Our screening laboratories still fill and copy 96-well plates by hand, which is slow and strains people's wrists.
We want a benchtop workstation that pipettes all 96 wells at once, run from the laboratory's computer.

1. Volume is 150 a year. Parts and assembly should cost no more than €9,000 a machine.
2. Twelve places for plates and reservoirs with the ANSI/SLAS 1 footprint (127.76 x 85.48 mm), up to 45 mm tall. The head must serve every one.
3. 96 channels on the 9 mm grid, 10 to 250 µL, with at least 30 µL more to blow out the last drop. At 10 µL each channel must be within 5%.
4. Only disposable tips may touch the sample. Our tips come in a tray with the plate footprint, 9 mm high with the tips' collars. They hang 40 mm below it. The tray has 6 mm corner holes, 120 x 66 mm apart. The machine takes and returns the full tray itself, and must not drop it in a power cut.
5. Bench space: 750 mm wide, 500 mm deep, 750 mm high, without plugs, cables and stop button.
6. Two people carry it: 55 kg at most.
7. A hand pressing a plate home with 30 N must not push its place down by more than 1 mm.
8. One person removes the pipetting head for service without tools. Its lock needs 40 N at most.
9. Mains 100 to 240 V through our standard C13 cords, fused and earthed. The computer talks RS-232 over a 9-pin connector.
10. A stop button that the user can place within reach cuts the motors' power. The head must not sink when power goes.
11. Surfaces are wiped with 70% ethanol. A spilled 300 mL reservoir must stay in the machine, away from mains parts.

## Design

**Twelve places in half a metre of depth**

The head covers a whole plate, so it is large: 162 mm wide and 130 mm deep. Six places by two would need about 6 x 137 = 822 mm of width, against 750 mm. Four by three on one level fits across, with the deck moving front to back under the head. But a tip tray on its stand is taller than the tips are long, so the head must clear the next row: 65 + 43 = 108 mm of row pitch. The deck then sweeps 4 x 108 + 86 = 518 mm, against 500 mm.

I use two levels, 123 mm apart. Two narrow upper decks hold three places each and a lower deck holds six. All three slide front to back. The head moves only sideways and up and down, and goes down to the lower deck when the upper ones part. They leave 161 mm for its 130 mm. A third level would lift the top from 638 to 761 mm, over the limit.

**Decks that do not sag**

A deck carried only by a rail at the right would be simple. With 30 N on its far place, 513 mm out, the upper deck would sink about 5 mm. So each deck runs on a ball carriage at the right and on two acetal glides in a hard-anodised track at the left. Over 600 mm, with about 3,700 mm⁴ at its pocketed section, it bends 30 x 600³ / (48 x 69,000 x 3,700) = 0.5 mm. The glides add 0.2 mm of play.

Steel locators leave 128.3 x 86 mm for each plate. Base, side frames, beam and decks are 6061 aluminium. Base and side frames weigh about 22 kg; in steel they would weigh about 64 kg and break the mass limit alone.

**Carrying the head**

A 12 mm beam between the side frames carries two 15 mm rails for the sideways travel. The column on them carries two smaller rails for the lift. The sealing face moves from 79 to 312 mm above the bench. At the top, tips that end 49 mm below it pass the 244 mm high tip stands by 19 mm. At the bottom they reach the floor of plates on the lower deck whose wells are up to 36 mm deep; beyond that the tray's holders meet the rim.

The price aim decides the drives. Sideways and deck travel use stepper motors, toothed belts and home sensors, not servomotors and ball screws. One motor type serves all four. The lift uses a trapezoidal screw of 8 mm with 1 mm lead. Its lead angle is about 2.4°, so it holds the head without power while friction stays above 0.04. Oiled brass on steel gives about 0.1. A 2 mm lead would need 0.09, which is too close, and a belt or ball screw would need a brake. The fine lead costs speed: at 10 turns a second the full 233 mm take 23 s instead of 12 s.

**Sealing 96 tips at once**

Pushing tips onto cones at, say, 10 N each takes 960 N through the lift and the deck. The upper deck would bend 17 mm. Instead, two claws swing under the tray's long edges and pull it up against a 5 mm silicone mat. The force stays inside the head. The mat gives about 1,400 N/mm, so 0.25 mm of squeeze takes 350 N. I allow 430 N; the clamp motor gives 470 N. That is only 9% more, and the mat's stiffness is an estimate: it must be measured before release, and too stiff a mat needs softer rubber or a stronger motor. The motor's screw, 6 mm with 1 mm lead, locks itself and keeps the tray in a power cut while friction stays above 1 / (3.14 x 5.5) = 0.06; oiled, it has about 0.1.

Slots in the side walls guide the claws: they swing in over 5 mm and rise straight for the last 2 mm.

**Metering 10 µL**

A 4 mm piston displaces 12.57 µL per millimetre, so 250 µL takes 19.9 mm. A 3 mm piston would need 35 mm and a taller head. A 6 mm piston with the same seal and wall needs a 9.5 mm sleeve, which does not fit the 9 mm grid. The stroke is 21 mm up (264 µL) and 3 mm down (38 µL).

Five per cent of 10 µL is 0.04 mm of piston travel, so axial play matters more than step size. One motor turns four screws of 1 mm lead through two belts, 16 to 24 teeth; a full step is 0.003 mm. Disc springs hold each screw against its upper bearing with 130 N. The seals' drag, estimated at 230 N in all, puts 58 N on each, so the screws do not shift at a reversal. The nuts are anti-backlash. Pistons float sideways to find their seals, and a silicone pad holds their heads down.

**Taking the head off**

The head slides forward out of two dovetail channels, and a floating connector parts with it. An M6 screw with a 42 mm lever pulls a jaw that wedges one rail. For 875 N in the screw the lever needs about 0.2 x 875 x 6 / 42 = 25 N. The jaw multiplies this down to about 500 N at the rail, which lifts the head onto the channels' roofs.

**Processes for 150 a year**

- Plates, arms, carriages and brackets are milled from stock, with round inside corners and no tooling to pay off. They are anodised or powder coated against ethanol.
- Most covers are laser-cut and folded from 1.5 mm aluminium.
- 14,400 pistons and 10,800 small locators a year justify cold heading. The pistons are then ground and polished.
- Sleeves and large locators are turned.
- The mat and pad are cut from sheet.
- Motors, rails, belts, screws, bearings, O-rings, power supply, inlet, keypad and stop button are bought.

**Order of assembly**

1. The right frame gets its rails, motors and belts, and is dowelled to the base.
2. The decks go onto their carriages, and the left frame closes over their glides. The drive cover slides on from the front.
3. Beam, column and head are built aside as one gantry, lowered between the frames, dowelled and bolted.
4. The remaining wiring and covers and a leak test of every channel follow.

**Against the brief**

- Cost: not costed.
- Twelve places: the head reaches all of them: they lie from -214 to 124 mm across, and it travels from -216 to 126 mm. On the upper decks 45 mm labware ends at 174 + 45 = 219 mm, under raised tips at 263 mm. But tips reach only 36 mm below a rim. Emptying deeper wells would take longer tips; the buyer must say whether it is needed. Missed as equipped: tip stands fill two places, and the rear deck's middle place lies between them. With large locators of 15 mm between the places, the stands' trays would leave 159 mm for the 162 mm head, and tips could not reach a low plate there, or the floor of a deep one. Locators of 20 mm leave 159 + 2 x 5 = 169 mm. Question to the buyer: may two tip stands count among the twelve?
- Volume: met, 264 µL against 250, and 38 µL to blow out against 30. Accuracy at 10 µL: to be tested.
- Tips: sealing and holding in a power cut are to be tested. Only the tips dip in; that they hold 250 µL clear of the mat is to be checked on the buyer's own. The two stands leave 47 mm under a tray, for tips that hang 40 mm. Both are on the upper rear deck.
- Space: 657 mm over the sockets, 452 mm over the screw heads, 638 mm high, all without guard; to be checked once it is drawn.
- Mass: about 50 kg without guard, to be weighed with it.
- Deck under 30 N: 0.7 mm worked out, to be measured.
- Head lock: about 25 N worked out, to be tested with the greased screw. It takes no tools; the head is still to be weighed, for one person to lift.
- Mains and RS-232: the C14 inlet is fused and earthed, and the 9-pin socket is fitted. Full load at 100 V and the link to the computer are to be tested.
- Stop: a separate box on a cable, with two normally closed contacts; circuit to be tested. Holding the head without power: the oiled screw has about 2.5 times the friction that it needs, 0.1 against 0.04; to be tested.
- Ethanol and spills: to be tested. The base tray holds 537 x 430 x 4 mm = 0.9 L, and the mains parts sit on the beam and above. But the decks reach past the tray: 5 mm at the right, where drips could get to the 24 V drives, and 7 mm at the left, where they could seep out between base and frame. So each deck has a lip near both ends, its inner face at least 6 mm inside the tray's edge, and spills run off the long sides into the tray. Even if nothing ran off, 300 mL would stand 300,000 / (480 x 112) = 5.6 mm deep on an upper deck, and the lips rise 6 mm from its floor. Whether they stop a splash is part of the test. At the front a fast spill can miss the tray: the parked front deck ends only 6 mm inside the tray's edge, and the lower deck at its foremost place only 1 mm. The guard's front must lead such a spill back into the tray.

The machine is open: only the stop button protects a hand under the head. It needs a clear guard whose door switch cuts the motors' power.

Some other weak spots stay open. No sensor looks for the tip tray; the head needs one. The clamp's end point must be taught for each mat. The belt axes count steps, so a lost step shows only at the next homing. Before the head goes down between the upper decks, the control must find both parked at their home sensors. The upper decks share a rail, so each has its full travel only while the other is parked.

The model below has no guard yet. Next:

1. Draw the guard, with a front that leads spills back into the tray, within the 55 - 50 = 5 kg left. It holds up the release.
2. Ask the buyer about the stands and deep wells, then cost the machine.

design.py (build123d, millimetres) builds the pieces and their assembly, and ends with product, the parts list, where each made piece names the folder of its shop programs. Its other words: bodies: what moves as one, the first standing still; joins: how the copies of a body hold; joints: a tree, each at 0 in the pose drawn; stops: copies that meet at the end of a range; couples: gears, screws, belts and cables; followers: pushed along until they touch; springs: their two ends; order: each copy with the way it comes from, and how far; show: about six seconds of the product at work; beside: lies by the product; pushed: stays until it is moved on; yearly: how many are made in a year; spec: the ratings, loads, sizes and flows of such a product; harnesses: wires and cables with their ends, holds and runs, cut to length. Part 1 of 4:

FILE: design.py
"""Benchtop 96-channel pipetting workstation, 250 uL.

Pieces are built about the origin of their unit: the frame (middle of the bench under it), a deck (middle of its
top face), the column (its middle plane) or the head (middle of the sealing face)."""
from collections import defaultdict, namedtuple
from math import acos, degrees, pi, radians, tan

from build123d import *


UP, DOWN, LEFT, RIGHT, FRONT, BACK = (0, 0, 1), (0, 0, -1), (-1, 0, 0), (1, 0, 0), (0, -1, 0), (0, 1, 0)
BOTH, CUT = (-1, 1), Mode.SUBTRACT
PITCH = {3: 0.5, 4: 0.7, 5: 0.8, 6: 1}  # ISO metric coarse
CLEARANCE = {3: 3.4, 4: 4.5, 5: 5.5, 6: 6.6}
CAP_HEAD = {3: 5.5, 4: 7, 5: 8.5, 6: 10}
TIGHT, SLIP = 0.02, 0.02  # interference of pins and bushes, and the play of what they locate
RELIEF = 1.5  # between a thread and its shoulder
SHEET = 1.5  # covers; bent at a radius of one thickness

# Frame
HALF_W, HALF_D, FRAME_T = 307, 225, 18
FOOT_H, FOOT_STUD, TRAY_Z, BASE_TOP = 13, (6, 8), 27, 31
FEET = [(sx * 289, sy * 206, FOOT_H) for sx in BOTH for sy in BOTH]
UPRIGHT_Y, FRAME_ROUND, FRAME_EDGE, BASE_ROUND = 104, 6, 2, 4
TRACK_H, TRACK_T = 21, 8
UPPER_TRACK, LOWER_TRACK = (-5, 170, 412), (1, 47, 302)  # y, z, length
MIRROR_AT, REST_AT = (124, -110, TRAY_Z), (-45, -50, TRAY_Z)
HOUSING_X, HOUSING_Y, HOUSING_TOP = 246.5, (-215, 207), 221
KEYPAD_AT, KEY_PITCH = (266, HOUSING_Y[0], 114.5), 20

# Decks
PLATE = (127.76, 85.48)  # ANSI/SLAS 1 footprint
NEST = (128.3, 86)  # between the locators
LOCATOR_D, BIG_LOCATOR_D = 9, 20  # the big ones space the upper places, so that the head fits between two tip trays
DECK_T, DECK_X, DECK_EDGE, RECESS = 10, (-304, 245.5), 1.5, 1
LEFT_RIM, LIP_T, LIP_H = -290, 3, 5  # the lips keep spills over the tray
UPPER_Z, LOWER_Z, ROW_PITCH = 175, 52, 136
Deck = namedtuple("Deck", "half columns rows rim notch arm_half screw_x screw_ys")
UPPER = Deck(56, tuple(-66 + k * (NEST[0] + BIG_LOCATOR_D) for k in (-1, 0, 1)), (0,), 188, 225, 45, 204, (12, 36))
LOWER = Deck(126, (-212, -44, 124), (-ROW_PITCH / 2, ROW_PITCH / 2), 224, 234, 95, 234, (29, 49, 69, 89))
GLIDE_Y, SLIDER_X, RAIL_DROP = 38, (281, 291), 2
SUPPORT_PINS = [(sx * 60, sy * 33) for sx in BOTH for sy in BOTH]
TALL_PIN, PIN_POINT = 70, 17  # a tip tray lies on the shoulders under the points
SUPPORT_T = 6

# Belt drives: GT2 belts, on pulleys of 20 teeth but for the pump's
BELT_IN, BELT_OUT, BELT_OFF, BELT_FEED = 6.11, 6.74, 5.5, 40 / 360
MOTOR_WHEEL, SCREW_WHEEL, PUMP_RATIO = 4.84, 7.39, 24 / 16  # the pump's pulleys: their radii, and their teeth
JAW_HALF, BUMPER_T, STOP_D, STOP_RISE = 10, 2, 5, 10.5
STOP_OFF, OVERRUN = JAW_HALF + BUMPER_T + STOP_D / 2, 2  # the stops lie past the last work positions, which are taught
Drive = namedtuple("Drive", "deck y z travel belt_z motor_y idler_y vane")
DRIVES = {"front": Drive(UPPER, -153, UPPER_Z, (0, 150), 105, 110, -190, (-18, 25)),
          "rear": Drive(UPPER, 120, UPPER_Z, (-160, 0), 135, 174, -76, (18, 25)),
          "lower": Drive(LOWER, 48, LOWER_Z, (-ROW_PITCH - OVERRUN, OVERRUN), 75, 174, -126, (-21, 39))}
Guide = namedtuple("Guide", "width height pitch screw sink top block_w block_l holes")
MINI, HEAVY = Guide(15, 10, 40, 3, 4.5, 16, 32, 58.8, 25), Guide(15, 15, 60, 4, 5.3, 28, 34, 61.4, 26)
UPPER_RAIL, LOWER_RAIL = (-16, UPPER_Z - RAIL_DROP, 340), (-20, LOWER_Z - RAIL_DROP, 200)  # y, z, length
NEMA_17, NEMA_HOLES = 42.3, 31

# Beam
COVER_Y, BEAM_Z, TOWER_X, TOWER_BACK = 110, (311, 475), 252, 205
BEAM_Y, MIDDLE_T = (151.5, 163.5), 3
SLOT_X, SLOT_Z, SLOT_H = (-249, 210), (338, 422), 12
X_RAIL_Z, X_RAIL_L, X_TRAVEL = (338, 454), 520, (-143 - OVERRUN, 195 + OVERRUN)
X_BELT_Z, X_MOTOR, X_IDLER, X_JAW, X_VANE = 413, 268, -282, 42, (-25, 429.5)
X_PLATE_Y = (115.5, 123.5)
X_CHAIN_AT, X_CHAIN_R, X_CHAIN_RUNS, X_CHAIN_W, X_CHAIN_LUG = (-124, 133.5, 381), 18, (104, 78), 10, 9
SUPPLY_AT, BOARD_AT, GROMMET_AT = (-125, BEAM_Y[1], 393), (130, BEAM_Y[1] + 8, 400), (281, 179, BEAM_Z[1])
CLEAT_X, CLEAT_Z = (TOWER_X + SHEET, TOWER_X + SHEET + 10), (BEAM_Z[0] - 10, BEAM_Z[0])
INLET_AT, STOP_PORT, DATA_PORT = [(HALF_W + FRAME_T, y, z) for y, z in ((170, 505), (176, 257), (190, 350))]
BOX_X, BOX_Y, BOX_TOP = 265.5, (140, 200), 531  # over the mains inlet
MAIN_BOARD, HEAD_BOARD, BOARD_T, BOARD_INSET = (180, 100), (76, 80), 1.6, 5

# Column and head mount
COLUMN_X, COLUMN_HALF, COLUMN_Y, COLUMN_Z, CAP_Z = -71, 77.5, 50, (252, 638), 613
STRIP_HALF, STRIP_TOP, Z_SLOT = 15, 620, 27.5
SPINE_Y, Z_PLATE_Y, Z_PLATE_Z, Z_TRAVEL = (97, 106), (63, 81), (300, 383), (-38, 195)
Z_ENDS = (Z_PLATE_Z[0] + Z_TRAVEL[0], Z_PLATE_Z[1] + Z_TRAVEL[1])
Z_RAIL_X, Z_RAIL_Z, Z_RAIL_L, Z_BLOCK_Z = 43, 413, 300, 332
Spindle = namedtuple("Spindle", "d lead length newtons journal")
Z_SPINDLE, Z_SCREW_Y, Z_NUT_Z, Z_VANE, Z_BUSH = Spindle(8, 1, 332, 200, 8), 82, 371, (19.5, 305), (5, 9, 5)
RIB_X, Z_PLATE_HALF, LANE_X, PLUG_Z = 21.25, 59.5, 68, 345
Z_CHAIN_AT, Z_CHAIN_R, Z_CHAIN_RUNS, Z_CHAIN_W = (LANE_X, 77, 296), 15, (99, 20), 7
MOUNT_Y, CHEEK_X, CHEEK_Y, CHEEK_Z = (35, 48), (51, 78), -80, (311, 370)
DOVETAIL_X, DOVETAIL_H, DOVETAIL_ANGLE, DOVETAIL_PLAY = (45, 71), 11, 60, 0.3
RAIL_HALF, TAPER = (MOUNT_Y[0] - CHEEK_Y) / 2, (5, 15)
RAMP_H, RAMP_ANGLE, KEY_AT, KEYWAY = 3, 30, (61, 42), (6, 2.5)
LOCK_Y, LOCK_Z, LEVER_DIP, LEVER_L, LEVER_W, LEVER_T = CHEEK_Y + RAIL_HALF, 318, 17, 42, 18, 7
LOCK_SWING, LOCK_WASHER, SPRING_SEAT = 165, 1.6, 64
HEEL_X, HEEL_Z, SHOULDER, NECK, NECK_ROUND = 70, (342, 346), 21, 12, 3.5  # the lock's jaw
Coil = namedtuple("Coil", "wire outer active_coils free_length fitted_length")
JAW_SPRING = Coil(0.8, 8.5, 3, 10.5, DOVETAIL_X[1] - SPRING_SEAT)

# Head
HEAD_Y, HEAD_Z, HEAD_HALF, HEAD_H = -20, 117, (81, 65), 177
HOOD_HALF, HOOD_Y, HOOD_T, HOOD_POSTS = 43.5, (-60, 53), 1, (55, 45)
HOOD_H = sum(HOOD_POSTS) + BOARD_T + HOOD_T
CHANNELS = (9, 9, 12, 8)  # ANSI/SLAS 4 grid
MAT_T, HEAD_BASE_Z, SEAL_Z, HOLDER_Z, DRIVE_Z = 5, (5, 15), (36, 41), (44, 49), (49, 56)
TIP_TRAY_H, SQUEEZE = 9, 0.25  # a tip tray of the plate's footprint with its tips' collars, and how deep these sink into the mat
CLAMP_RESERVE, HOOK_T = 0.75, 3.6  # the claws' stroke goes on past the squeeze, for the clamp's stretch and a thin mat
MAT_RELIEF, PAD_ROOM = 4, 0.7  # holes between the mat's channels and a recess under the pistons' pad, for the rubber to bulge into
YOKE_Z, BRIDGE_Z, PULLEY_Z, TOP_PLATE_Z = (90, 100), (100, 108), 149, 169
WALL_X, WALL_Y = (71.5, 79.5), 62
PISTON_D, PISTON_L, PISTON_HEAD, STROKE = 4, 36, (5.5, 2), (-3, 21)  # 264 uL above zero, 38 uL to blow out
PISTON_HOLE, PAD, PAD_T, PAD_PRESS = PISTON_D + 0.3, (54, 36), 2, 0.3  # the pistons float, and find their seals
NOZZLE_D, SLEEVE_D, SEAL_ROOM = 4, (6, 7.5), (5.7, 1.2)  # the greased O-ring is squeezed 14% and fills 76% of its room
PUMP_X, PUMP_Y, PUMP_LEAD, PUMP_VANE = 61, 22, 1, (65, 47)
BEARING_D, BEARING_W, DISC_H = 13, 4, 0.575  # 695 bearings; each disc spring is pressed from 0.8, and gives 130 N
ROLLER_X, ROLLER_D, ROLLER_W, ECCENTRIC_L, THROW = 57.7, 19, 6, 24, 1.2  # 698 bearings on eccentrics take up 4 mm of belt
ROLLER_SEAT, ECCENTRIC_D = (8.005, 11.5), 11  # k5
PUMP_SCREWS = [(sx * PUMP_X, sy * PUMP_Y) for sx in BOTH for sy in BOTH]
CLAW_Y, CLAW_PIVOT_Z, CLAW_PIN_Z, CLAW_DROP, CLAW_LIFT, CLAW_SPREAD = 47, 95, 27, 7, 2, 3.2
YOKE_GUIDE_X, CLAMP_VANE_Y = 31, 33
CLAMP_SPINDLE, HEAD_BOARD_Y, BRACKET_Y = Spindle(6, 1, 30, 470, 0), -15, (38.5, 46.5)

Screws = namedtuple("Screws", "kind d length places")


def on(point, way=UP, along=None):
    """A place at the point, with its z axis toward way and its x axis toward along."""
    return Location(Plane(point, x_dir=along or (BACK if way[0] else RIGHT), z_dir=way))


def screws(kind, d, length, way, points):
    """A set of screws or dowels: where their heads seat, and the side that they go in from."""
    return Screws(kind, d, length, [on(p, way) for p in points])


def square(a, b, side):
    return [(a + i * side / 2, b + j * side / 2) for i in BOTH for j in BOTH]


def row(middle, pitch, count):
    return [middle + pitch * (k - (count - 1) / 2) for k in range(count)]


def corners(size):
    return [(i * (size[0] / 2 - BOARD_INSET), j * (size[1] / 2 - BOARD_INSET)) for i in BOTH for j in BOTH]


def repeated(group, places):
    """The screws of one part, at each of its places."""
    return group._replace(places=[place * p for place in places for p in group.places])


def topping(posts, t=SHEET, kind="Button screw", length=6):
    """The screws that hold a sheet on a set of standoffs."""
    return Screws(kind, 3, length, [p * Pos(Z=posts.length + t) for p in posts.places])


def rail_screws(guide, length):
    holes = row(0, guide.pitch, int((length - 12) // guide.pitch) + 1)
    return screws("Cap screw", guide.screw, 4 * guide.screw, UP, [(x, 0, guide.height - guide.sink) for x in holes])


def chain_end_screws(width, side):
    return screws("Sunk screw", 3, 8, (0, -side, 0), [(x, side * (width / 2 + 2.6), -11) for x in (12, 20)])


def locators(deck):
    """Places of the small and the large plate locators."""
    dx, dy = (NEST[0] + LOCATOR_D) / 2, (NEST[1] + LOCATOR_D) / 2
    nests = [(x, y) for x in deck.columns for y in deck.rows]
    small = [(x + i * 50, y + j * dy) for x, y in nests for i in BOTH for j in BOTH]
    small += [(x - dx, y + j * 30) for x, y in (nests if deck is LOWER else nests[:1]) for j in BOTH]
    small += [(x + 91, y - dy) for x, y in (nests if deck is LOWER else nests[-1:])]
    large = [(x + (NEST[0] + BIG_LOCATOR_D) / 2, y + j * 30) for x, y in nests for j in BOTH]
    return [screws("Stud", 4, 7, UP, [(x, y, -RECESS) for x, y in points]) for points in (small, large)]


# Places of bought units
Y_RAILS = [on((HALF_W, y, z), LEFT, FRONT) for y, z, _ in (UPPER_RAIL, LOWER_RAIL)]
Y_BRACKETS = [on((HALF_W, d.motor_y, d.belt_z), LEFT, FRONT) for d in DRIVES.values()]
Y_STOPS = [on((HALF_W, d.y + end + s * STOP_OFF, d.belt_z + STOP_RISE), LEFT) for d in DRIVES.values() for end, s in zip(d.travel, BOTH)]
Y_SENSORS = [on((HALF_W, d.y + d.travel[d.vane[0] > 0] + d.vane[0], d.z + d.vane[1]), LEFT, (0, d.vane[0], 0)) for d in DRIVES.values()]
X_RAILS = [on((0, BEAM_Y[0], z), FRONT) for z in X_RAIL_Z]
X_STOPS = [on((COLUMN_X + X_JAW + end + s * STOP_OFF, BEAM_Y[0], X_BELT_Z + STOP_RISE), FRONT) for end, s in zip(X_TRAVEL, BOTH)]
X_SENSOR = on((COLUMN_X + X_TRAVEL[0] + X_VANE[0], BEAM_Y[0], X_VANE[1]), FRONT, LEFT)
Z_RAILS = [on((s * Z_RAIL_X, SPINE_Y[0], Z_RAIL_Z), FRONT, UP) for s in BOTH]
Z_SENSOR = on((Z_VANE[0], SPINE_Y[0], Z_VANE[1] + Z_TRAVEL[1]), FRONT, UP)
X_CHAIN_END = Pos(X_CHAIN_AT) * Pos(X_CHAIN_RUNS[1] - COLUMN_X, 0, X_CHAIN_R)
Z_CHAIN_END = on(Z_CHAIN_AT, FRONT, UP) * Pos(Z_CHAIN_RUNS[1], 0, Z_CHAIN_R)
PUMP_SENSOR = on((WALL_X[0], PUMP_VANE[1], DRIVE_Z[0] + STROKE[1] + 39), LEFT, UP)
CLAMP_SENSOR, CLAMP_VANE = on((WALL_X[0], CLAMP_VANE_Y, CLAW_PIVOT_Z), LEFT, UP), on((8, CLAMP_VANE_Y, CLAW_PIVOT_Z), RIGHT)
ECCENTRICS = [on((ROLLER_X, 0, TOP_PLATE_Z), DOWN, BACK), on((-ROLLER_X, 0, TOP_PLATE_Z - ECCENTRIC_L), UP, BACK)]
EARTHS = {"earth": on((262, BEAM_Y[1], 446), BACK, LEFT), "beam": on((250, BEAM_Y[1], 375), BACK), "frame": on((HALF_W, 212, 375), LEFT, FRONT)}
HEAD_SOCKET, HEAD_PLUG = on((RIB_X, MOUNT_Y[0], PLUG_Z), FRONT), on((RIB_X, BRACKET_Y[1], PLUG_Z - HEAD_Z), BACK, LEFT)
LOCK_AXIS = on((0, LOCK_Y, LOCK_Z), RIGHT)
LOCK_STOP = LOCK_AXIS * Rot(Z=LOCK_SWING - LEVER_DIP) * Pos(30, (LEVER_W + STOP_D) / 2, CHEEK_X[1] - 12)
HALF_TURNS = [Pos(), Rot(Z=180)]

# Cable tie mounts, by the piece that they stick to
TIES = {"Right frame": {name: on((HALF_W, y, z), LEFT, along) for name, y, z, along in (
            ("low", -175, 86, BACK), ("corner", -205, 160, UP), ("front", -150, 213, BACK), ("middle", -10, 213, BACK),
            ("rear", 130, 213, BACK), ("riser", 192, 180, UP), ("tower", 192, 240, UP), ("neck", 192, 285, UP))},
        "Beam": {name: on((x, BEAM_Y[1], z), BACK) for name, x, z in (
            ("beam", 250, 336), ("mains 1", 195, 464), ("mains 2", 90, 464), ("mains 3", -10, 464), ("home 1", -80, 463), ("home 2", -220, 463))},
        "Chain trough": {"x fixed": on((-13, 133, 358), UP, LEFT)},
        "Spine": {name: on((x, SPINE_Y[0], z), FRONT, along) for name, x, z, along in (
            ("z fixed", LANE_X, 411.5, DOWN), ("lane", LANE_X, 450, UP), ("top", LANE_X, 530, UP), ("across", Z_RAIL_X, 571, RIGHT))},
        "Top plate": {"ceiling": on((35, 54, TOP_PLATE_Z), DOWN)}}

# Screws of the frame
BASE_SCREWS = [screws("Cap screw", 5, 25, (s, 0, 0), [(s * (HALF_W + 12), y, 22) for y in row(0, 120, 4)]) for s in BOTH]
BEAM_SCREWS = [screws("Cap screw", 5, 25, (s, 0, 0), [(s * (HALF_W + 12), sum(BEAM_Y) / 2, z) for z in row(386, 58, 3)]) for s in BOTH]
BASE_DOWELS = [screws("Dowel", 5, 30, (s, 0, 0), [(s * (HALF_W + FRAME_T), y, 22) for y in row(0, 240, 2)]) for s in BOTH]
BEAM_DOWELS = [screws("Dowel", 5, 30, (s, 0, 0), [(s * (HALF_W + FRAME_T), sum(BEAM_Y) / 2, z) for z in (365, 456)]) for s in BOTH]
MIRROR_SCREWS = screws("Sunk screw", 3, 8, UP, [(i * 38, j * 66, 3) for i in BOTH for j in BOTH])
REST_SCREWS = screws("Cap screw", 3, 12, UP, [(s * 7, 0, 7) for s in BOTH])
SILL_SCREWS = screws("Cap screw", 3, 12, UP, [(HOUSING_X + 6.5, y, BASE_TOP + 5.5) for y in row(0, 270, 2)])
SKIRT_SCREWS = screws("Button screw", 3, 6, LEFT, [(HOUSING_X, y, 35.5) for y in row(1, 90, 5)])
PANEL_SCREWS = screws("Button screw", 3, 5, LEFT, [(HOUSING_X, y, z) for y, z in ((-194, 141), (-13, 141), (8, 141), (-103, 77), (79, 77))])
PANEL_POSTS = screws("Standoff", 3, 55, LEFT, [(HALF_W, y, z) for y, z in ((-184, 150), (-170, 63), (60, 121), (83.5, 63))])
DRIVE_BACK_SCREWS = screws("Button screw", 3, 6, LEFT, [(HALF_W - SHEET, HOUSING_Y[1] + 10, z) for z in (55, 200)])
CLINCH_SCREW = screws("Button screw", 3, 6, BACK, [(HOUSING_X + 12, HOUSING_Y[1] + SHEET, 200)])
BRACKET_SCREWS = screws("Cap screw", 3, 12, UP, [(s * 26, s * 15.5, 6) for s in BOTH])
Y_MOTOR_SCREWS = screws("Cap screw", 3, 8, DOWN, [(x, y, 18) for x, y in square(0, 0, NEMA_HOLES)])
Y_IDLERS = screws("Stud", 4, 8, LEFT, [(HALF_W, d.idler_y, d.belt_z) for d in DRIVES.values()])
X_IDLERS = screws("Stud", 4, 8, FRONT, [(X_IDLER, BEAM_Y[0], X_BELT_Z)])
TENSION_SCREWS = screws("Cap screw", 3, 12, BACK, [(X_IDLER + x, BEAM_Y[1] + 5, X_BELT_Z) for x in (18, 31)])
SENSOR_SCREWS = screws("Button screw", 3, 10, UP, [(x, 0, 5) for x in (10, 17)])
DSUB_SCREWS = screws("Button screw", 3, 6, UP, [(s * 12.5, 0, 1) for s in BOTH])  # D-sub shell E
INLET_SCREWS = screws("Sunk screw", 3, 8, UP, [(s * 20, 0, 3) for s in BOTH])
X_MOTOR_SCREWS = screws("Cap screw", 3, 8, FRONT, [(x, BEAM_Y[0], z) for x, z in square(X_MOTOR, X_BELT_Z, NEMA_HOLES)])
SUPPLY_SCREWS = screws("Cap screw", 3, 10, DOWN, [(-13.5, s * 16.5, -7.5) for s in BOTH])  # the case takes 3 deep at most
EARTH_SCREW = screws("Cap screw", 4, 8, UP, [(0, 0, 1.3)])
BOARD_POSTS = screws("Standoff", 3, 8, BACK, [(BOARD_AT[0] + x, BEAM_Y[1], BOARD_AT[2] + z) for x, z in corners(MAIN_BOARD)])
TROUGH_SCREWS = screws("Button screw", 3, 6, FRONT, [(x, BEAM_Y[0] - 2, 373) for x in (-190, -40)])
X_CHAIN_SCREW = screws("Sunk screw", 3, 10, DOWN, [(-14, X_CHAIN_AT[1] + X_CHAIN_LUG, 356)])
STRIP_POSTS = [screws("Standoff", 3, 40, FRONT, [(s * (HALF_W - 5), COVER_Y + t + 40, z) for s in BOTH for z in zs])
               for t, zs in ((SHEET, [338]), (MIDDLE_T, [350, 408]), (SHEET, [422]))]
TOWER_POSTS = [screws("Standoff", 3, 40, way, [(x, y, 305)]) for way, x, y in zip((FRONT, BACK), (HALF_W - 5, HALF_W - 13), BEAM_Y)]
REAR_POSTS = screws("Standoff", 3, 60, BACK, [(x, BEAM_Y[1], z) for x in (-240, 230) for z in (322, 440)])
BOX_POSTS = screws("Standoff", 3, 40, LEFT, [(HALF_W, 150, 521), (HALF_W, 191, 484)])
TOP_SCREWS = screws("Button screw", 3, 6, UP, [(x, sum(BEAM_Y) / 2, BEAM_Z[1]) for x in (-301, 150, 301)])
UNDER_SCREWS = screws("Button screw", 3, 6, DOWN, [(x, sum(BEAM_Y) / 2, BEAM_Z[0]) for x in (-294, 106, 246)])
TOWER_SCREWS = screws("Button screw", 3, 6, LEFT, [(TOWER_X, y, sum(CLEAT_Z) / 2) for y in row(sum(BEAM_Y) / 2, 34, 2)])
CLEAT_SCREW = screws("Cap screw", 4, 20, DOWN, [(sum(CLEAT_X) / 2, sum(BEAM_Y) / 2, CLEAT_Z[0])])

# Screws of the decks
GLIDE_SCREWS = screws("Cap screw", 3, 10, UP, [(s * 6, 0, 4.5) for s in BOTH])
GLIDES = [on((DECK_X[0], s * GLIDE_Y, -DECK_T / 2), LEFT) for s in BOTH]
DECK_SCREWS = {deck: screws("Button screw", 3, 10, UP, [(deck.screw_x, s * y, 0) for s in BOTH for y in deck.screw_ys]) for deck in (UPPER, LOWER)}
ARM_SCREWS = screws("Cap screw", 4, 12, RIGHT, [(SLIDER_X[1] - 4.5, s * 15, -DECK_T / 2) for s in BOTH])
SLIDER_SCREWS = screws("Cap screw", 3, 10, LEFT, [(SLIDER_X[0] + 3.5, y, z) for y, z in square(0, -RAIL_DROP, MINI.holes)])
CLAMP_SCREWS = screws("Cap screw", 3, 10, UP, [(s * 5, -7, 6 + BELT_OUT - BELT_IN) for s in BOTH])
Y_CLAMPS = {name: on((HALF_W - BELT_OFF, 0, d.belt_z - d.z + BELT_IN), UP, FRONT) for name, d in DRIVES.items()}

# Screws of the column
X_CLAMP = on((X_JAW, BEAM_Y[0] - BELT_OFF, X_BELT_Z + BELT_IN))
X_BLOCK_SCREWS = screws("Cap screw", 4, 8, FRONT, [(x, X_PLATE_Y[0] + 4.5, z) for rail in X_RAIL_Z for x, z in square(0, rail, HEAVY.holes)])
SPINE_SCREWS = screws("Cap screw", 4, 12, FRONT, [(s * 18, SPINE_Y[0] + 4.5, z) for s in BOTH for z in SLOT_Z])
COLUMN_FOOT_SCREWS = screws("Cap screw", 4, 12, BACK, [(s * 55, SPINE_Y[1] - 4.5, COLUMN_Z[0] + 5.5) for s in BOTH])
COLUMN_HEAD_SCREWS = screws("Cap screw", 4, 16, UP, [(s * 31, sum(SPINE_Y) / 2, Z_ENDS[1] + 10) for s in BOTH])
Z_MOTOR_SCREWS = screws("Cap screw", 3, 10, DOWN, [(x, y, Z_ENDS[1] + 3.5) for x, y in square(0, Z_SCREW_Y, NEMA_HOLES)])
Z_BLOCK_SCREWS = screws("Cap screw", 3, 10, FRONT, [(x, Z_PLATE_Y[1] - 6.5, z) for s in BOTH for x, z in square(s * Z_RAIL_X, Z_BLOCK_Z, MINI.holes)])
NUT_SCREWS = screws("Button screw", 3, 10, DOWN, [(s * 8, 0, -3.5) for s in BOTH])
Z_CHAIN_SCREW = screws("Button screw", 3, 6, FRONT, [(LANE_X, SPINE_Y[0] - 2, 401)])
MOUNT_SCREWS = screws("Cap screw", 4, 16, FRONT, [(s * RIB_X, MOUNT_Y[0] + 5, z) for s in BOTH for z in (308, 360)])
CHEEK_SCREWS = [screws("Cap screw", 5, 16, BACK, [(s * sum(CHEEK_X) / 2, MOUNT_Y[1] - 6, z) for z in (328, 360)]) for s in BOTH]
CHEEK_DOWELS = screws("Dowel", 4, 16, BACK, [(s * sum(CHEEK_X) / 2, MOUNT_Y[0] + 8, z) for s in BOTH for z in (317, 350)])
CHANNEL_SCREWS = screws("Sunk screw", 4, 16, DOWN, [(58, s * 32, DOVETAIL_H + 0.3) for s in BOTH])
CHANNEL_DOWELS = screws("Dowel", 4, 16, DOWN, [(KEY_AT[0], s * KEY_AT[1], DOVETAIL_H + 1) for s in BOTH])
KEY_DOWEL = screws("Dowel", 4, 20, DOWN, [(KEY_AT[0], -KEY_AT[1], DOVETAIL_H - 2)])  # refuses a head that is the wrong way round
DOVETAILS = [Pos(0, LOCK_Y, HEAD_Z + HEAD_H) * turn for turn in HALF_TURNS]
FACE_SCREWS = [screws("Button screw", 3, 6, FRONT, [(s * 33, COLUMN_Y, z) for z in (257, 607.5 if s else 616.5)]) for s in (-1, 0, 1)]
FLANK_SCREWS = [screws("Button screw", 3, 6, (s, 0, 0), [(s * COLUMN_HALF, sum(SPINE_Y) / 2, z) for z in (280, 497, 606)]) for s in BOTH]
CAP_SCREWS = screws("Button screw", 3, 6, FRONT, [(s * 33, COLUMN_Y, 616.5) for s in BOTH])

# Screws of the head
SEAL_SCREWS = screws("Sunk screw", 4, 35, UP, [(i * 59, j * 9, SEAL_Z[1]) for i in BOTH for j in BOTH])
SEAL_DOWELS = screws("Dowel", 4, 35, UP, [(s * 57, 0, SEAL_Z[1]) for s in BOTH])
HOLDER_SCREWS = screws("Cap screw", 3, 8, UP, [(x, s * 18, DRIVE_Z[0] + 3.5) for x in row(0, 36, 3) for s in BOTH])
PUMP_NUT_SCREWS = screws("Button screw", 3, 10, UP, [(0, s * 9, 4) for s in BOTH])
WALL_SCREWS = screws("Sunk screw", 3, 20, DOWN, [(sum(WALL_X) / 2, y, HEAD_BASE_Z[0]) for y in row(0, 34, 3)])
BRIDGE_SCREWS = screws("Cap screw", 4, 12, RIGHT, [(WALL_X[1] - 4.5, s * 12, sum(BRIDGE_Z) / 2) for s in BOTH])
BRIDGE_DOWEL = screws("Dowel", 4, 16, RIGHT, [(WALL_X[1], 0, sum(BRIDGE_Z) / 2)])
ECCENTRIC_SCREWS = screws("Cap screw", 3, 30, DOWN, [(p.position.X, THROW, TOP_PLATE_Z - ECCENTRIC_L) for p in ECCENTRICS])
TOP_PLATE_SCREWS = screws("Sunk screw", 4, 16, UP, [(sum(WALL_X) / 2, s * 48, HEAD_H) for s in BOTH])
CLAMP_MOTOR_SCREWS = screws("Sunk screw", 3, 12, DOWN, [(x, y, BRIDGE_Z[0]) for x, y in square(0, 0, NEMA_HOLES)])
PUMP_MOTOR_SCREWS = screws("Cap screw", 3, 12, DOWN, [(x, y, TOP_PLATE_Z) for x, y in square(0, 0, NEMA_HOLES)])
DOVETAIL_SCREWS = screws("Cap screw", 4, 12, UP, [(53, s * 42, 5) for s in BOTH])
DOVETAIL_DOWELS = screws("Dowel", 4, 16, UP, [(51, s * 31, 8) for s in BOTH])
HEAD_RAILS = [Pos(0, LOCK_Y - HEAD_Y, HEAD_H) * turn for turn in HALF_TURNS]
PLUG_BRACKET_SCREWS = screws("Cap screw", 4, 16, DOWN, [(RIB_X + s * 10, sum(BRACKET_Y) / 2, TOP_PLATE_Z) for s in BOTH])
HEAD_BACK_SCREWS = screws("Button screw", 3, 6, BACK, [(s * 75, WALL_Y + SHEET, z) for s in BOTH for z in (40, 140)])
SHELL_SCREWS = [screws("Button screw", 3, 6, (s, 0, 0), [(s * HEAD_HALF[0], 56, z) for z in (55, 155)]) for s in BOTH]
HEAD_POSTS = [screws("Standoff", 3, length, UP, [(x, HEAD_BOARD_Y + y, z) for x, y in corners(HEAD_BOARD)])
              for length, z in zip(HOOD_POSTS, (HEAD_H, HEAD_H + HOOD_POSTS[0] + BOARD_T))]


# Features
def block(xs, ys, zs, mode=Mode.ADD, r=0, axis=Axis.Z):
    """A box between limits (one number: that far to both sides), its edges along the axis rounded to r."""
    limits = [sorted(v) if isinstance(v, (tuple, list)) else (-v, v) for v in (xs, ys, zs)]
    box = Solid.make_box(*[b - a for a, b in limits], Plane([a for a, _ in limits], RIGHT, UP))
    add(box.fillet(r, box.edges().filter_by(axis)) if r else box, mode=mode)


def rod(d, zs, places=(Pos(),), mode=Mode.ADD):
    """A cylinder between two heights at each place."""
    with Locations(*places), Locations((0, 0, sum(zs) / 2)):
        Cylinder(d / 2, abs(zs[1] - zs[0]), mode=mode)


def bore(d, zs, places=(Pos(),)):
    rod(d, zs, places, CUT)


def clear_for(*groups, sunk=0):
    """Clearance holes with their countersinks or counterbores, for heads that seat so deep."""
    for g in groups:
        bore(CLEARANCE[g.d], (-g.length, 0), g.places)
        if g.kind == "Sunk screw":
            with Locations(*g.places), Locations((0, 0, sunk)):
                Cone(0, 1.12 * g.d + sunk, 1.12 * g.d + sunk, align=(Align.CENTER, Align.CENTER, Align.MAX), mode=CUT)
        elif sunk:
            bore(CAP_HEAD[g.d] + 0.5, (0, sunk), g.places)


def ream_for(*groups, over=SLIP):
    """Reamed holes, so much over the size of their dowels."""
    for g in groups:
        bore(g.d + over, (-g.length - 1, 5), g.places)


def tap_for(*groups, through=0):
    """Tapped holes: blind, with room under the tip, or through to so far from the head."""
    for g in groups:
        depth = through or (6 if g.kind == "Standoff" else g.length) + 2 * PITCH[g.d]
        bore(g.d, (-depth, 0), g.places)
        if not through:
            bore(g.d - PITCH[g.d], (-depth - 2 * PITCH[g.d], 0), g.places)


def folded(xs, ys, zs, base, flanges, t=SHEET):
    """A sheet on the base side of a box, with flanges folded onto other sides: {side: length}."""
    limits, k = [sorted(v) if isinstance(v, (tuple, list)) else [-v, v] for v in (xs, ys, zs)], [abs(c) for c in base].index(1)

    def inset(sides, by):
        return [[lo + by * any(s[i] < 0 for s in sides), hi - by * any(s[i] > 0 for s in sides)] for i, (lo, hi) in enumerate(limits)]

    def slab(box, side, start, end):
        i = [abs(c) for c in side].index(1)
        return [sorted(limits[i][side[i] > 0] - side[i] * v for v in (start, end)) if j == i else box[j] for j in range(3)]

    block(*slab(inset(flanges, 2 * t), base, 0, t))
    for side, length in flanges.items():
        block(*slab(slab(inset(flanges, t + 0.2), side, 0, t), base, 2 * t, length or limits[k][1] - limits[k][0]))
        bend, along = slab(slab(inset(flanges, 2 * t), side, 2 * t, 2 * t), base, 2 * t, 2 * t), Vector(base).cross(Vector(side))
        start, width = Vector(*[v[c < 0] for v, c in zip(bend, along)]), max(b - a for a, b in bend)
        outer, inner = [Solid.make_cylinder(r, width, Plane(start, base, along), 90) for r in (2 * t, t)]
        add(outer - inner)


def turned(*profile):
    """A piece of revolution from (diameter, z) points."""
    with BuildPart() as piece:
        with BuildSketch(Plane.XZ):
            Polygon((0, profile[0][1]), *[(d / 2, z) for d, z in profile], (0, profile[-1][1]), align=None)
        revolve(axis=Axis.Z)
    return piece.part


def stud(d, length):
    """The profile of a threaded stud under z = 0, with its chamfer and relief."""
    p = PITCH[d]
    return (d - 1.4 * p, -length), (d, 0.7 * p - length), (d, -RELIEF), (d - 1.4 * p, -RELIEF), (d - 1.4 * p, 0)


def grid(z=0):
    return [Pos(x, y, z) for x in row(0, CHANNELS[0], CHANNELS[2]) for y in row(0, CHANNELS[1], CHANNELS[3])]


def flank(z):
    """Where a head rail's flank lies, so far above its foot."""
    return DOVETAIL_X[1] - (DOVETAIL_H - z) / tan(radians(DOVETAIL_ANGLE))


def rail_edge(beyond=0):
    """The outer edge of a head rail's top with its tapers, to so far beyond the rail's ends."""
    half = [(DOVETAIL_X[1], RAIL_HALF - TAPER[1]), (DOVETAIL_X[1] - TAPER[0] * (1 + beyond / TAPER[1]), RAIL_HALF + beyond)]
    return [(x, -y) for x, y in half[::-1]] + half


def ramp(end, z, side):
    """What a lead-in takes off a dovetail's end, at its upper or lower side."""
    with BuildPart() as wedge:
        with BuildSketch(Plane.YZ):
            Polygon((end * RAIL_HALF, z), (end * (RAIL_HALF - RAMP_H / tan(radians(RAMP_ANGLE))), z), (end * RAIL_HALF, z - side * RAMP_H), align=None)
        extrude(amount=CHEEK_X[1], both=True)
    return wedge.part


# Frame
def make_base():
    with BuildPart() as base:
        block(HALF_W, HALF_D, (FOOT_H, BASE_TOP))
        fillet(base.edges().filter_by(Axis.X).group_by(Axis.Z)[-1], BASE_ROUND)
        block((10 - HALF_W, HOUSING_X - 6), HALF_D - 10, (TRAY_Z, BASE_TOP), CUT, 12)  # spill tray
        tap_for(screws("Stud", *FOOT_STUD, DOWN, FEET), *BASE_SCREWS, SILL_SCREWS)
        tap_for(repeated(MIRROR_SCREWS, [Pos(MIRROR_AT)]), repeated(REST_SCREWS, [Pos(REST_AT)]))
        ream_for(*BASE_DOWELS)
    return base.part


def make_foot():
    return turned(*stud(*FOOT_STUD), (26, 0), (26, FOOT_H - 3.5), (23, FOOT_H - 2))


def make_mirror_plate():
    with BuildPart() as plate:
        block(66, 82, (0, 3), r=12)
        clear_for(MIRROR_SCREWS)
    return plate.part


def make_deck_rest():
    with BuildPart() as rest:
        block(14.5, 18, (0, LOWER_Z - DECK_T - TRAY_Z - 0.3), r=5)
        clear_for(REST_SCREWS, sunk=8)
    return rest.part


def side_frame(s, low, high):
    with BuildPart() as frame:
        with BuildSketch(Plane.YZ.offset(s * HALF_W)) as outline:
            Polygon((-HALF_D, FOOT_H), (HALF_D, FOOT_H), (HALF_D, high), (UPRIGHT_Y, high), (UPRIGHT_Y, low), (-HALF_D, low), align=None)
            fillet(outline.vertices().filter_by(lambda v: v.Y > FOOT_H + 1), 22)
            fillet(outline.vertices().group_by(Axis.Y)[0], 8)
        extrude(amount=s * FRAME_T)
        fillet(frame.faces().sort_by(Axis((0, 0, 0), (s, 0, 0)))[-1].edges(), FRAME_ROUND)
        fillet(frame.faces().sort_by(Axis((0, 0, 0), (s, 0, 0)))[0].edges(), FRAME_EDGE)
        clear_for(BASE_SCREWS[s > 0], BEAM_SCREWS[s > 0], sunk=6)
        ream_for(BASE_DOWELS[s > 0], BEAM_DOWELS[s > 0], over=-TIGHT)
    return frame.part


def make_left_frame():
    with BuildPart() as frame:
        add(side_frame(-1, 189, BEAM_Z[1]))
        block((-HALF_W - 10, -HALF_W), 188, (64, 143), CUT, 12, Axis.X)
        with BuildSketch(Plane.YZ.offset(-HALF_W)):
            for y, z, length in (UPPER_TRACK, LOWER_TRACK):
                with Locations((y, z)):
                    SlotOverall(length + 0.2, TRACK_H + 0.2)
        extrude(amount=-TRACK_T, mode=CUT)
    return frame.part


def make_right_frame():
    with BuildPart() as frame:
        add(side_frame(1, 229, 556))
        for (x, y, z), (w, h) in ((INLET_AT, (13.75, 23.75)), (DATA_PORT, (9.75, 5.75))):  # IEC 60320 C14 and D-sub cut-outs
            block((HALF_W, x), (y - w, y + w), (z - h, z + h), CUT, 2.2, Axis.X)
        bore(10, (-FRAME_T, 0), [on(STOP_PORT, RIGHT)])  # M10 x 0.75
        tap_for(repeated(INLET_SCREWS, [on(INLET_AT, RIGHT)]), repeated(DSUB_SCREWS, [on(DATA_PORT, RIGHT)]))
        tap_for(*[repeated(rail_screws(MINI, rail[2]), [at]) for rail, at in zip((UPPER_RAIL, LOWER_RAIL), Y_RAILS)])
        tap_for(repeated(BRACKET_SCREWS, Y_BRACKETS), repeated(SENSOR_SCREWS, Y_SENSORS), Y_IDLERS, PANEL_POSTS, BOX_POSTS)
        tap_for(DRIVE_BACK_SCREWS, repeated(EARTH_SCREW, [EARTHS["frame"]]))
        bore(STOP_D - TIGHT, (-9, 0), Y_STOPS)
    return frame.part


def make_track(length):
    with BuildPart() as track:
        with BuildSketch():
            SlotOverall(length, TRACK_H)
        extrude(amount=-TRACK_T)
        offset(amount=-1.5, openings=track.faces().sort_by(Axis.Z)[-1])
    return track.part


def make_upper_track():
    return make_track(UPPER_TRACK[2])


def make_lower_track():
    return make_track(LOWER_TRACK[2])


def make_sill():
    with BuildPart() as sill:
        block((HOUSING_X + SHEET, HOUSING_X + SHEET + 10), 195, (BASE_TOP, 40))
        clear_for(SILL_SCREWS, sunk=4)
        tap_for(SKIRT_SCREWS, through=12)
    return sill.part


def make_cover_frame():
    with BuildPart() as frame:
        xs = (HOUSING_X + SHEET, HALF_W - PANEL_POSTS.length)
        block(xs, (-201, 88), (57, 157), r=4, axis=Axis.X)
        for ys in ((-188, -75), (-63, 50)):
            block(xs, ys, (85, 133), CUT, 8, Axis.X)
        clear_for(topping(PANEL_POSTS, 4, "Sunk screw", 8))
        tap_for(PANEL_SCREWS, through=6)
    return frame.part


def make_drive_cover():  # its slots are open behind, so that it slides off forward
    with BuildPart() as cover:
        folded((HOUSING_X, HALF_W - 0.2), HOUSING_Y, (BASE_TOP + 0.2, HOUSING_TOP), LEFT, {UP: 0, FRONT: 0, BACK: 18})
        for z, y in ((UPPER_Z, -206), (LOWER_Z, -198)):
            block((HOUSING_X, HOUSING_X + 20), (y, HALF_D), (z - DECK_T - 1, z + 2), CUT, 1, Axis.X)
        block((HOUSING_X, HALF_W), (HOUSING_Y[1] - 2 * SHEET, HALF_D), (0, UPPER_Z + 2), CUT)
        block((TOWER_X + 4, HALF_W + 4), (166, HALF_D), (HOUSING_TOP - SHEET, HOUSING_TOP), CUT, 4)  # way for the wires
        x, y, z = KEYPAD_AT
        block((x - 3, x + 3), (y, y + SHEET), (z - 8, z + 8), CUT, 1, Axis.Y)  # for the keypad's tail
        bore(4.2, (-2 * SHEET, 0), CLINCH_SCREW.places)
        clear_for(PANEL_SCREWS, SKIRT_SCREWS)
    return cover.part


def make_drive_back():
    with BuildPart() as back:
        folded((HOUSING_X, HALF_W), (HOUSING_Y[1], HALF_D - FRAME_EDGE), (BASE_TOP + 0.2, HOUSING_TOP), FRONT, {RIGHT: 0})
        clear_for(DRIVE_BACK_SCREWS, CLINCH_SCREW)
    return back.part


def make_motor_bracket():
    with BuildPart() as bracket:
        block(31, 21, (0, 6))
        block(21, 21, (0, 22))
        block(31, 10, (0, 18), CUT)
        bore(22.2, (0, 22))
        clear_for(Y_MOTOR_SCREWS, sunk=18)
        with BuildSketch():
            with Locations(*[(p.position.X, p.position.Y) for p in BRACKET_SCREWS.places]):
                SlotCenterToCenter(3, CLEARANCE[3])  # to tighten the belt
        extrude(amount=6, mode=CUT)
    return bracket.part


# Decks
def make_deck(deck):
    with BuildPart() as plate:
        block(DECK_X, deck.half, (-DECK_T, 0))
        block((deck.notch, HALF_W), 20, (-DECK_T, 0), CUT, 7)
        fillet(plate.edges().filter_by(Axis.Z).group_by(Axis.X)[0], 9)
        fillet(plate.edges().filter_by(Axis.Z).group_by(Axis.X)[-1], 2)
        fillet(plate.edges().group_by(Axis.Z)[-1], DECK_EDGE)
        block((LEFT_RIM, deck.rim), deck.half - 3, (-RECESS, 0), CUT, 7)
        for x in (LEFT_RIM - 1 - LIP_T, deck.rim + 1):
            block((x, x + LIP_T), deck.half - 2, (-3, LIP_H), r=1, axis=Axis.Y)
        for x in deck.columns:
            for y in deck.rows:
                block((x - 58, x + 58), (y - 37, y + 37), (-DECK_T if deck is LOWER else -6, 0), CUT, 12)
        block((deck.screw_x - 8.2, HALF_W), deck.arm_half + 0.2, (-DECK_T, -DECK_T / 2), CUT, 7)
        tap_for(*locators(deck), through=DECK_T)
        tap_for(repeated(GLIDE_SCREWS, GLIDES))
        clear_for(DECK_SCREWS[deck])
    return plate.part


def make_upper_deck():
    return make_deck(UPPER)


def make_lower_deck():
    return make_deck(LOWER)


def make_arm(deck):
    with BuildPart() as arm:
        block((deck.screw_x - 8, SLIDER_X[0]), deck.arm_half, (-DECK_T, 0), r=7)
        block((0, DECK_X[1]), deck.arm_half, (-DECK_T / 2, 0), CUT)
        tap_for(DECK_SCREWS[deck], through=DECK_T)
        tap_for(ARM_SCREWS)
    return arm.part


def make_upper_arm():
    return make_arm(UPPER)


def make_lower_arm():
    return make_arm(LOWER)


def make_slider(name):
    drive = DRIVES[name]
    jaw = drive.belt_z - drive.z + BELT_OUT
    with BuildPart() as slider:
        block(SLIDER_X, abs(drive.vane[0]) + 4, (min(jaw, -19), drive.vane[1] + 4))
        block((SLIDER_X[1], HALF_W - 2), JAW_HALF, (jaw, jaw + 6))  # the belt is clamped under this jaw
        clear_for(SLIDER_SCREWS, ARM_SCREWS, sunk=5)
        clear_for(repeated(CLAMP_SCREWS, [Y_CLAMPS[name]]))
        bore(3 - TIGHT, SLIDER_X, [on((0, *drive.vane), RIGHT)])
    return slider.part


def make_front_slider():
    return make_slider("front")


def make_rear_slider():
    return make_slider("rear")


def make_lower_slider():
    return make_slider("lower")


def make_glide():
    with BuildPart() as glide:
        with BuildSketch():
            SlotOverall(35, TRACK_H - 3.2)
        extrude(amount=8.5)
        clear_for(GLIDE_SCREWS, sunk=4)
    return glide.part


def make_locator(d=LOCATOR_D):
    with BuildPart() as locator:
        add(turned(*stud(4, 7), (d, 0), (d, 4.5)))
        fillet(locator.edges().sort_by(Axis.Z)[-1], 2.2)  # leads the plate in
        with BuildSketch(Plane.XY.offset(4.5)):
            RegularPolygon(1.5, 6, major_radius=False)
        extrude(amount=-2, mode=CUT)
    return locator.part


def make_big_locator():
    with BuildPart() as locator:
        add(make_locator(BIG_LOCATOR_D))
        bore(3, (2, 4.5))  # room for the broach's chips
    return locator.part


def make_support_plate():
    with BuildPart() as plate:
        block(PLATE[0] / 2, PLATE[1] / 2, (0, SUPPORT_T), r=3)
        bore(4, (0, SUPPORT_T), SUPPORT_PINS)
    return plate.part


def make_tall_pin():
    top = TALL_PIN - SUPPORT_T
    return turned(*stud(4, SUPPORT_T), (7, 0), (7, top - PIN_POINT), (5.5, top - PIN_POINT), (5.5, top - 4), (3.5, top))


# Beam
def make_beam():
    with BuildPart() as beam:
        block(HALF_W, BEAM_Y, (299, BEAM_Z[1] - SHEET))
        block((-2 * HALF_W, HALF_W - 20), BEAM_Y, (0, BEAM_Z[0] + SHEET), CUT, 7, Axis.Y)
        block((X_MOTOR - 25, X_MOTOR + 25), (BEAM_Y[0] + 4, BEAM_Y[1]), (X_BELT_Z - 22, X_BELT_Z + 22), CUT, 7, Axis.Y)
        bore(22.2, BEAM_Y, [on((X_MOTOR, 0, X_BELT_Z), BACK)])
        with BuildSketch(X_IDLERS.places[0]):  # the tension block slides here
            SlotCenterToCenter(6, 13)
        extrude(amount=BEAM_Y[0] - BEAM_Y[1], mode=CUT)
        for x, z in ((12, 368), (-276, 434)):  # ways for the wires
            block((x - 12, x + 12), BEAM_Y, (z - 11, z + 11), CUT, 7, Axis.Y)
        tap_for(repeated(rail_screws(HEAVY, X_RAIL_L), X_RAILS), repeated(SENSOR_SCREWS, [X_SENSOR]), TENSION_SCREWS, TROUGH_SCREWS,
                *STRIP_POSTS, *TOWER_POSTS, REAR_POSTS, BOARD_POSTS, repeated(EARTH_SCREW, [EARTHS["earth"], EARTHS["beam"]]), through=25)
        tap_for(*BEAM_SCREWS, TOP_SCREWS, UNDER_SCREWS, CLEAT_SCREW)
        ream_for(*BEAM_DOWELS)
        clear_for(X_MOTOR_SCREWS)
        clear_for(repeated(SUPPLY_SCREWS, [on(SUPPLY_AT, BACK)]), sunk=4.5)
        bore(7, (0, MIDDLE_T), STRIP_POSTS[1].places)
        bore(STOP_D - TIGHT, (-12, 0), X_STOPS)
    return beam.part


def make_tension_block():  # carries the X idler, and is set from behind
    with BuildPart() as piece:
        block((X_IDLER - 9, X_IDLER + 39), (BEAM_Y[1], BEAM_Y[1] + 5), (X_BELT_Z - 9, X_BELT_Z + 9), r=3, axis=Axis.Y)
        rod(12.9, (BEAM_Y[0] - BEAM_Y[1], 0), X_IDLERS.places)
        tap_for(X_IDLERS)
        with BuildSketch(*TENSION_SCREWS.places):
            SlotCenterToCenter(6, CLEARANCE[3])
        extrude(amount=-5, mode=CUT)
    return piece.part


def make_tower_cleat():
    with BuildPart() as cleat:
        block(CLEAT_X, (BEAM_Y[0] - 17, BEAM_Y[1] + 17), CLEAT_Z)
        clear_for(CLEAT_SCREW)
        tap_for(TOWER_SCREWS, through=12)
    return cleat.part


def make_bottom_cover():
    with BuildPart() as cover:
        folded(HALF_W - 0.2, (COVER_Y, TOWER_BACK), (BEAM_Z[0], SLOT_Z[0] + SLOT_H / 2 - 0.3), DOWN, {FRONT: 0})
        block(SLOT_X, (COVER_Y, COVER_Y + SHEET), (SLOT_Z[0] - SLOT_H / 2, SLOT_Z[1]), CUT)
        block((CLEAT_X[1] + 1, HALF_W + 4), (BEAM_Y[0] - 2, HALF_D), BEAM_Z, CUT, 3)
        clear_for(topping(STRIP_POSTS[0]), UNDER_SCREWS, CLEAT_SCREW)
    return cover.part


def make_middle_cover():
    with BuildPart() as cover:
        block(HALF_W - 0.2, (COVER_Y, COVER_Y + MIDDLE_T), (SLOT_Z[0] + SLOT_H / 2, SLOT_Z[1] - SLOT_H / 2))
        clear_for(topping(STRIP_POSTS[1], MIDDLE_T))
    return cover.part


def make_top_cover():
    with BuildPart() as cover:
        folded(HALF_W - 0.2, (COVER_Y, HALF_D), (SLOT_Z[1] - SLOT_H / 2 + 0.3, BEAM_Z[1]), UP, {FRONT: 0})
        block(SLOT_X, (COVER_Y, COVER_Y + SHEET), (SLOT_Z[0], SLOT_Z[1] + SLOT_H / 2), CUT)
        bore(20, (-SHEET, 0), [GROMMET_AT])
        clear_for(topping(STRIP_POSTS[2]), TOP_SCREWS)
    return cover.part


def make_rear_cover():
    with BuildPart() as cover:
        folded(HALF_W - 0.2, (TOWER_BACK + 0.3, HALF_D), (BEAM_Z[0], BEAM_Z[1] - SHEET), BACK, {DOWN: 0})
        with BuildSketch(Plane.XZ.offset(-HALF_D)):
            with Locations(*[(x, z) for x in row(-20, 70, 7) for z in (335, 343, 447, 455)]):
                SlotOverall(55, 3)  # vents
        extrude(amount=SHEET, mode=CUT)
        clear_for(topping(REAR_POSTS))
    return cover.part


def make_tower_cover():
    with BuildPart() as cover:
        folded((TOWER_X, HALF_W - 0.2), (COVER_Y, TOWER_BACK), (HOUSING_TOP, BEAM_Z[0] - 0.3), LEFT, {FRONT: 0, BACK: 0})
        clear_for(*map(topping, TOWER_POSTS), TOWER_SCREWS)
    return cover.part


def make_inlet_cover():
    with BuildPart() as cover:
        folded((BOX_X, HALF_W - 0.2), BOX_Y, (BEAM_Z[1] + 0.2, BOX_TOP), LEFT, {UP: 0, FRONT: 0, BACK: 0})
        clear_for(topping(BOX_POSTS))
    return cover.part

def make_chain_trough():
    with BuildPart() as trough:
        folded((-205, -6), (124.5, BEAM_Y[0]), (356, 379), DOWN, {BACK: 0}, 2)
        clear_for(TROUGH_SCREWS, X_CHAIN_SCREW)
    return trough.part


# Column
def make_x_carriage():
    with BuildPart() as carriage:
        xs = (-31, 75)
        block(xs, X_PLATE_Y, (X_RAIL_Z[0] - 18, X_RAIL_Z[1] + 18))
        for z in SLOT_Z:
            block(xs, (SPINE_Y[1], X_PLATE_Y[0]), (z - 4.5, z + 4.5))  # ribs through the slots
        block((X_JAW - JAW_HALF, X_JAW + JAW_HALF), (X_PLATE_Y[1], BEAM_Y[0] - 2), (X_BELT_Z + BELT_OUT, X_BELT_Z + BELT_OUT + 6))  # belt jaw
        tap_for(repeated(chain_end_screws(X_CHAIN_W, -1), [X_CHAIN_END]), through=11)
        clear_for(X_BLOCK_SCREWS, sunk=4.5)
        clear_for(repeated(CLAMP_SCREWS, [X_CLAMP]))
        tap_for(SPINE_SCREWS)
        bore(6.5, (SPINE_Y[1], X_PLATE_Y[1]), [on((LANE_X, 0, SLOT_Z[1]), BACK)])
        bore(3 - TIGHT, X_PLATE_Y, [on((X_VANE[0], 0, X_VANE[1]), BACK)])
    return carriage.part


def make_spine():
    with BuildPart() as spine:
        block(COLUMN_HALF - SHEET, SPINE_Y, (COLUMN_Z[0], CAP_Z))
        block(48, SPINE_Y, (Z_ENDS[1], COLUMN_Z[1]), CUT, 7, Axis.Y)
        clear_for(SPINE_SCREWS, COLUMN_FOOT_SCREWS, sunk=4.5)
        tap_for(repeated(rail_screws(MINI, Z_RAIL_L), Z_RAILS), repeated(SENSOR_SCREWS, [Z_SENSOR]), Z_CHAIN_SCREW, through=15)
        tap_for(COLUMN_HEAD_SCREWS, *FLANK_SCREWS)
        bore(10, SPINE_Y, [on((LANE_X, 0, SLOT_Z[1]), BACK)])
    return spine.part


def make_column_foot():
    with BuildPart() as foot:
        block(COLUMN_HALF - SHEET - 0.2, (COLUMN_Y + SHEET, SPINE_Y[0]), (COLUMN_Z[0], Z_ENDS[0]), r=2)
        bore(Z_BUSH[1] - TIGHT, (-Z_BUSH[2], 0), [(0, Z_SCREW_Y, Z_ENDS[0])])
        bore(6, (-Z_BUSH[2] - 2, 0), [(0, Z_SCREW_Y, Z_ENDS[0])])  # a closed well for the bush's oil
        block((LANE_X - 7, COLUMN_HALF + 7), (60, SPINE_Y[1]), (Z_ENDS[0] - 6, Z_ENDS[0]), CUT, 7)  # for the chain's bend
        tap_for(COLUMN_FOOT_SCREWS, *FACE_SCREWS)
    return foot.part


def make_column_head():
    with BuildPart() as head:
        block(40, (COLUMN_Y + SHEET, SPINE_Y[1]), (Z_ENDS[1], Z_ENDS[1] + 10))
        block(40, (COLUMN_Y + SHEET, COLUMN_Y + 8), (Z_ENDS[1], STRIP_TOP + 2))
        bore(22.2, COLUMN_Z, [(0, Z_SCREW_Y)])
        clear_for(Z_MOTOR_SCREWS, sunk=3.5)
        clear_for(COLUMN_HEAD_SCREWS)
        tap_for(CAP_SCREWS, *FACE_SCREWS, through=8)
    return head.part


def make_z_carriage():
    with BuildPart() as carriage:
        block(Z_PLATE_HALF, Z_PLATE_Y, Z_PLATE_Z)
        for s in BOTH:
            for zs in ((Z_PLATE_Z[0] + 1, PLUG_Z - 8), (PLUG_Z + 8, 368)):
                block((s * (RIB_X - 4.75), s * (RIB_X + 4.75)), (MOUNT_Y[1], Z_PLATE_Y[0]), zs)  # ribs through the slots
        block(12, (Z_SCREW_Y - 12, Z_PLATE_Y[1]), (0, Z_NUT_Z), CUT)
        block(LANE_X, (Z_SCREW_Y - 12, Z_PLATE_Y[1]), (Z_NUT_Z - 16, Z_NUT_Z), CUT)
        block(12, (Z_PLATE_Y[1], Z_SCREW_Y + 11), (Z_NUT_Z, Z_PLATE_Z[1]))  # rests on the nut
        bore(10.4, (Z_NUT_Z, Z_PLATE_Z[1]), [(0, Z_SCREW_Y)])
        tap_for(repeated(NUT_SCREWS, [Pos(0, Z_SCREW_Y, Z_NUT_Z)]), through=16)
        tap_for(MOUNT_SCREWS, repeated(chain_end_screws(Z_CHAIN_W, 1), [Z_CHAIN_END]))
        clear_for(Z_BLOCK_SCREWS, sunk=12)
        bore(3 - TIGHT, (Z_PLATE_Y[1] - 11, Z_PLATE_Y[1]), [on((Z_VANE[0], 0, Z_VANE[1]), BACK)])
    return carriage.part
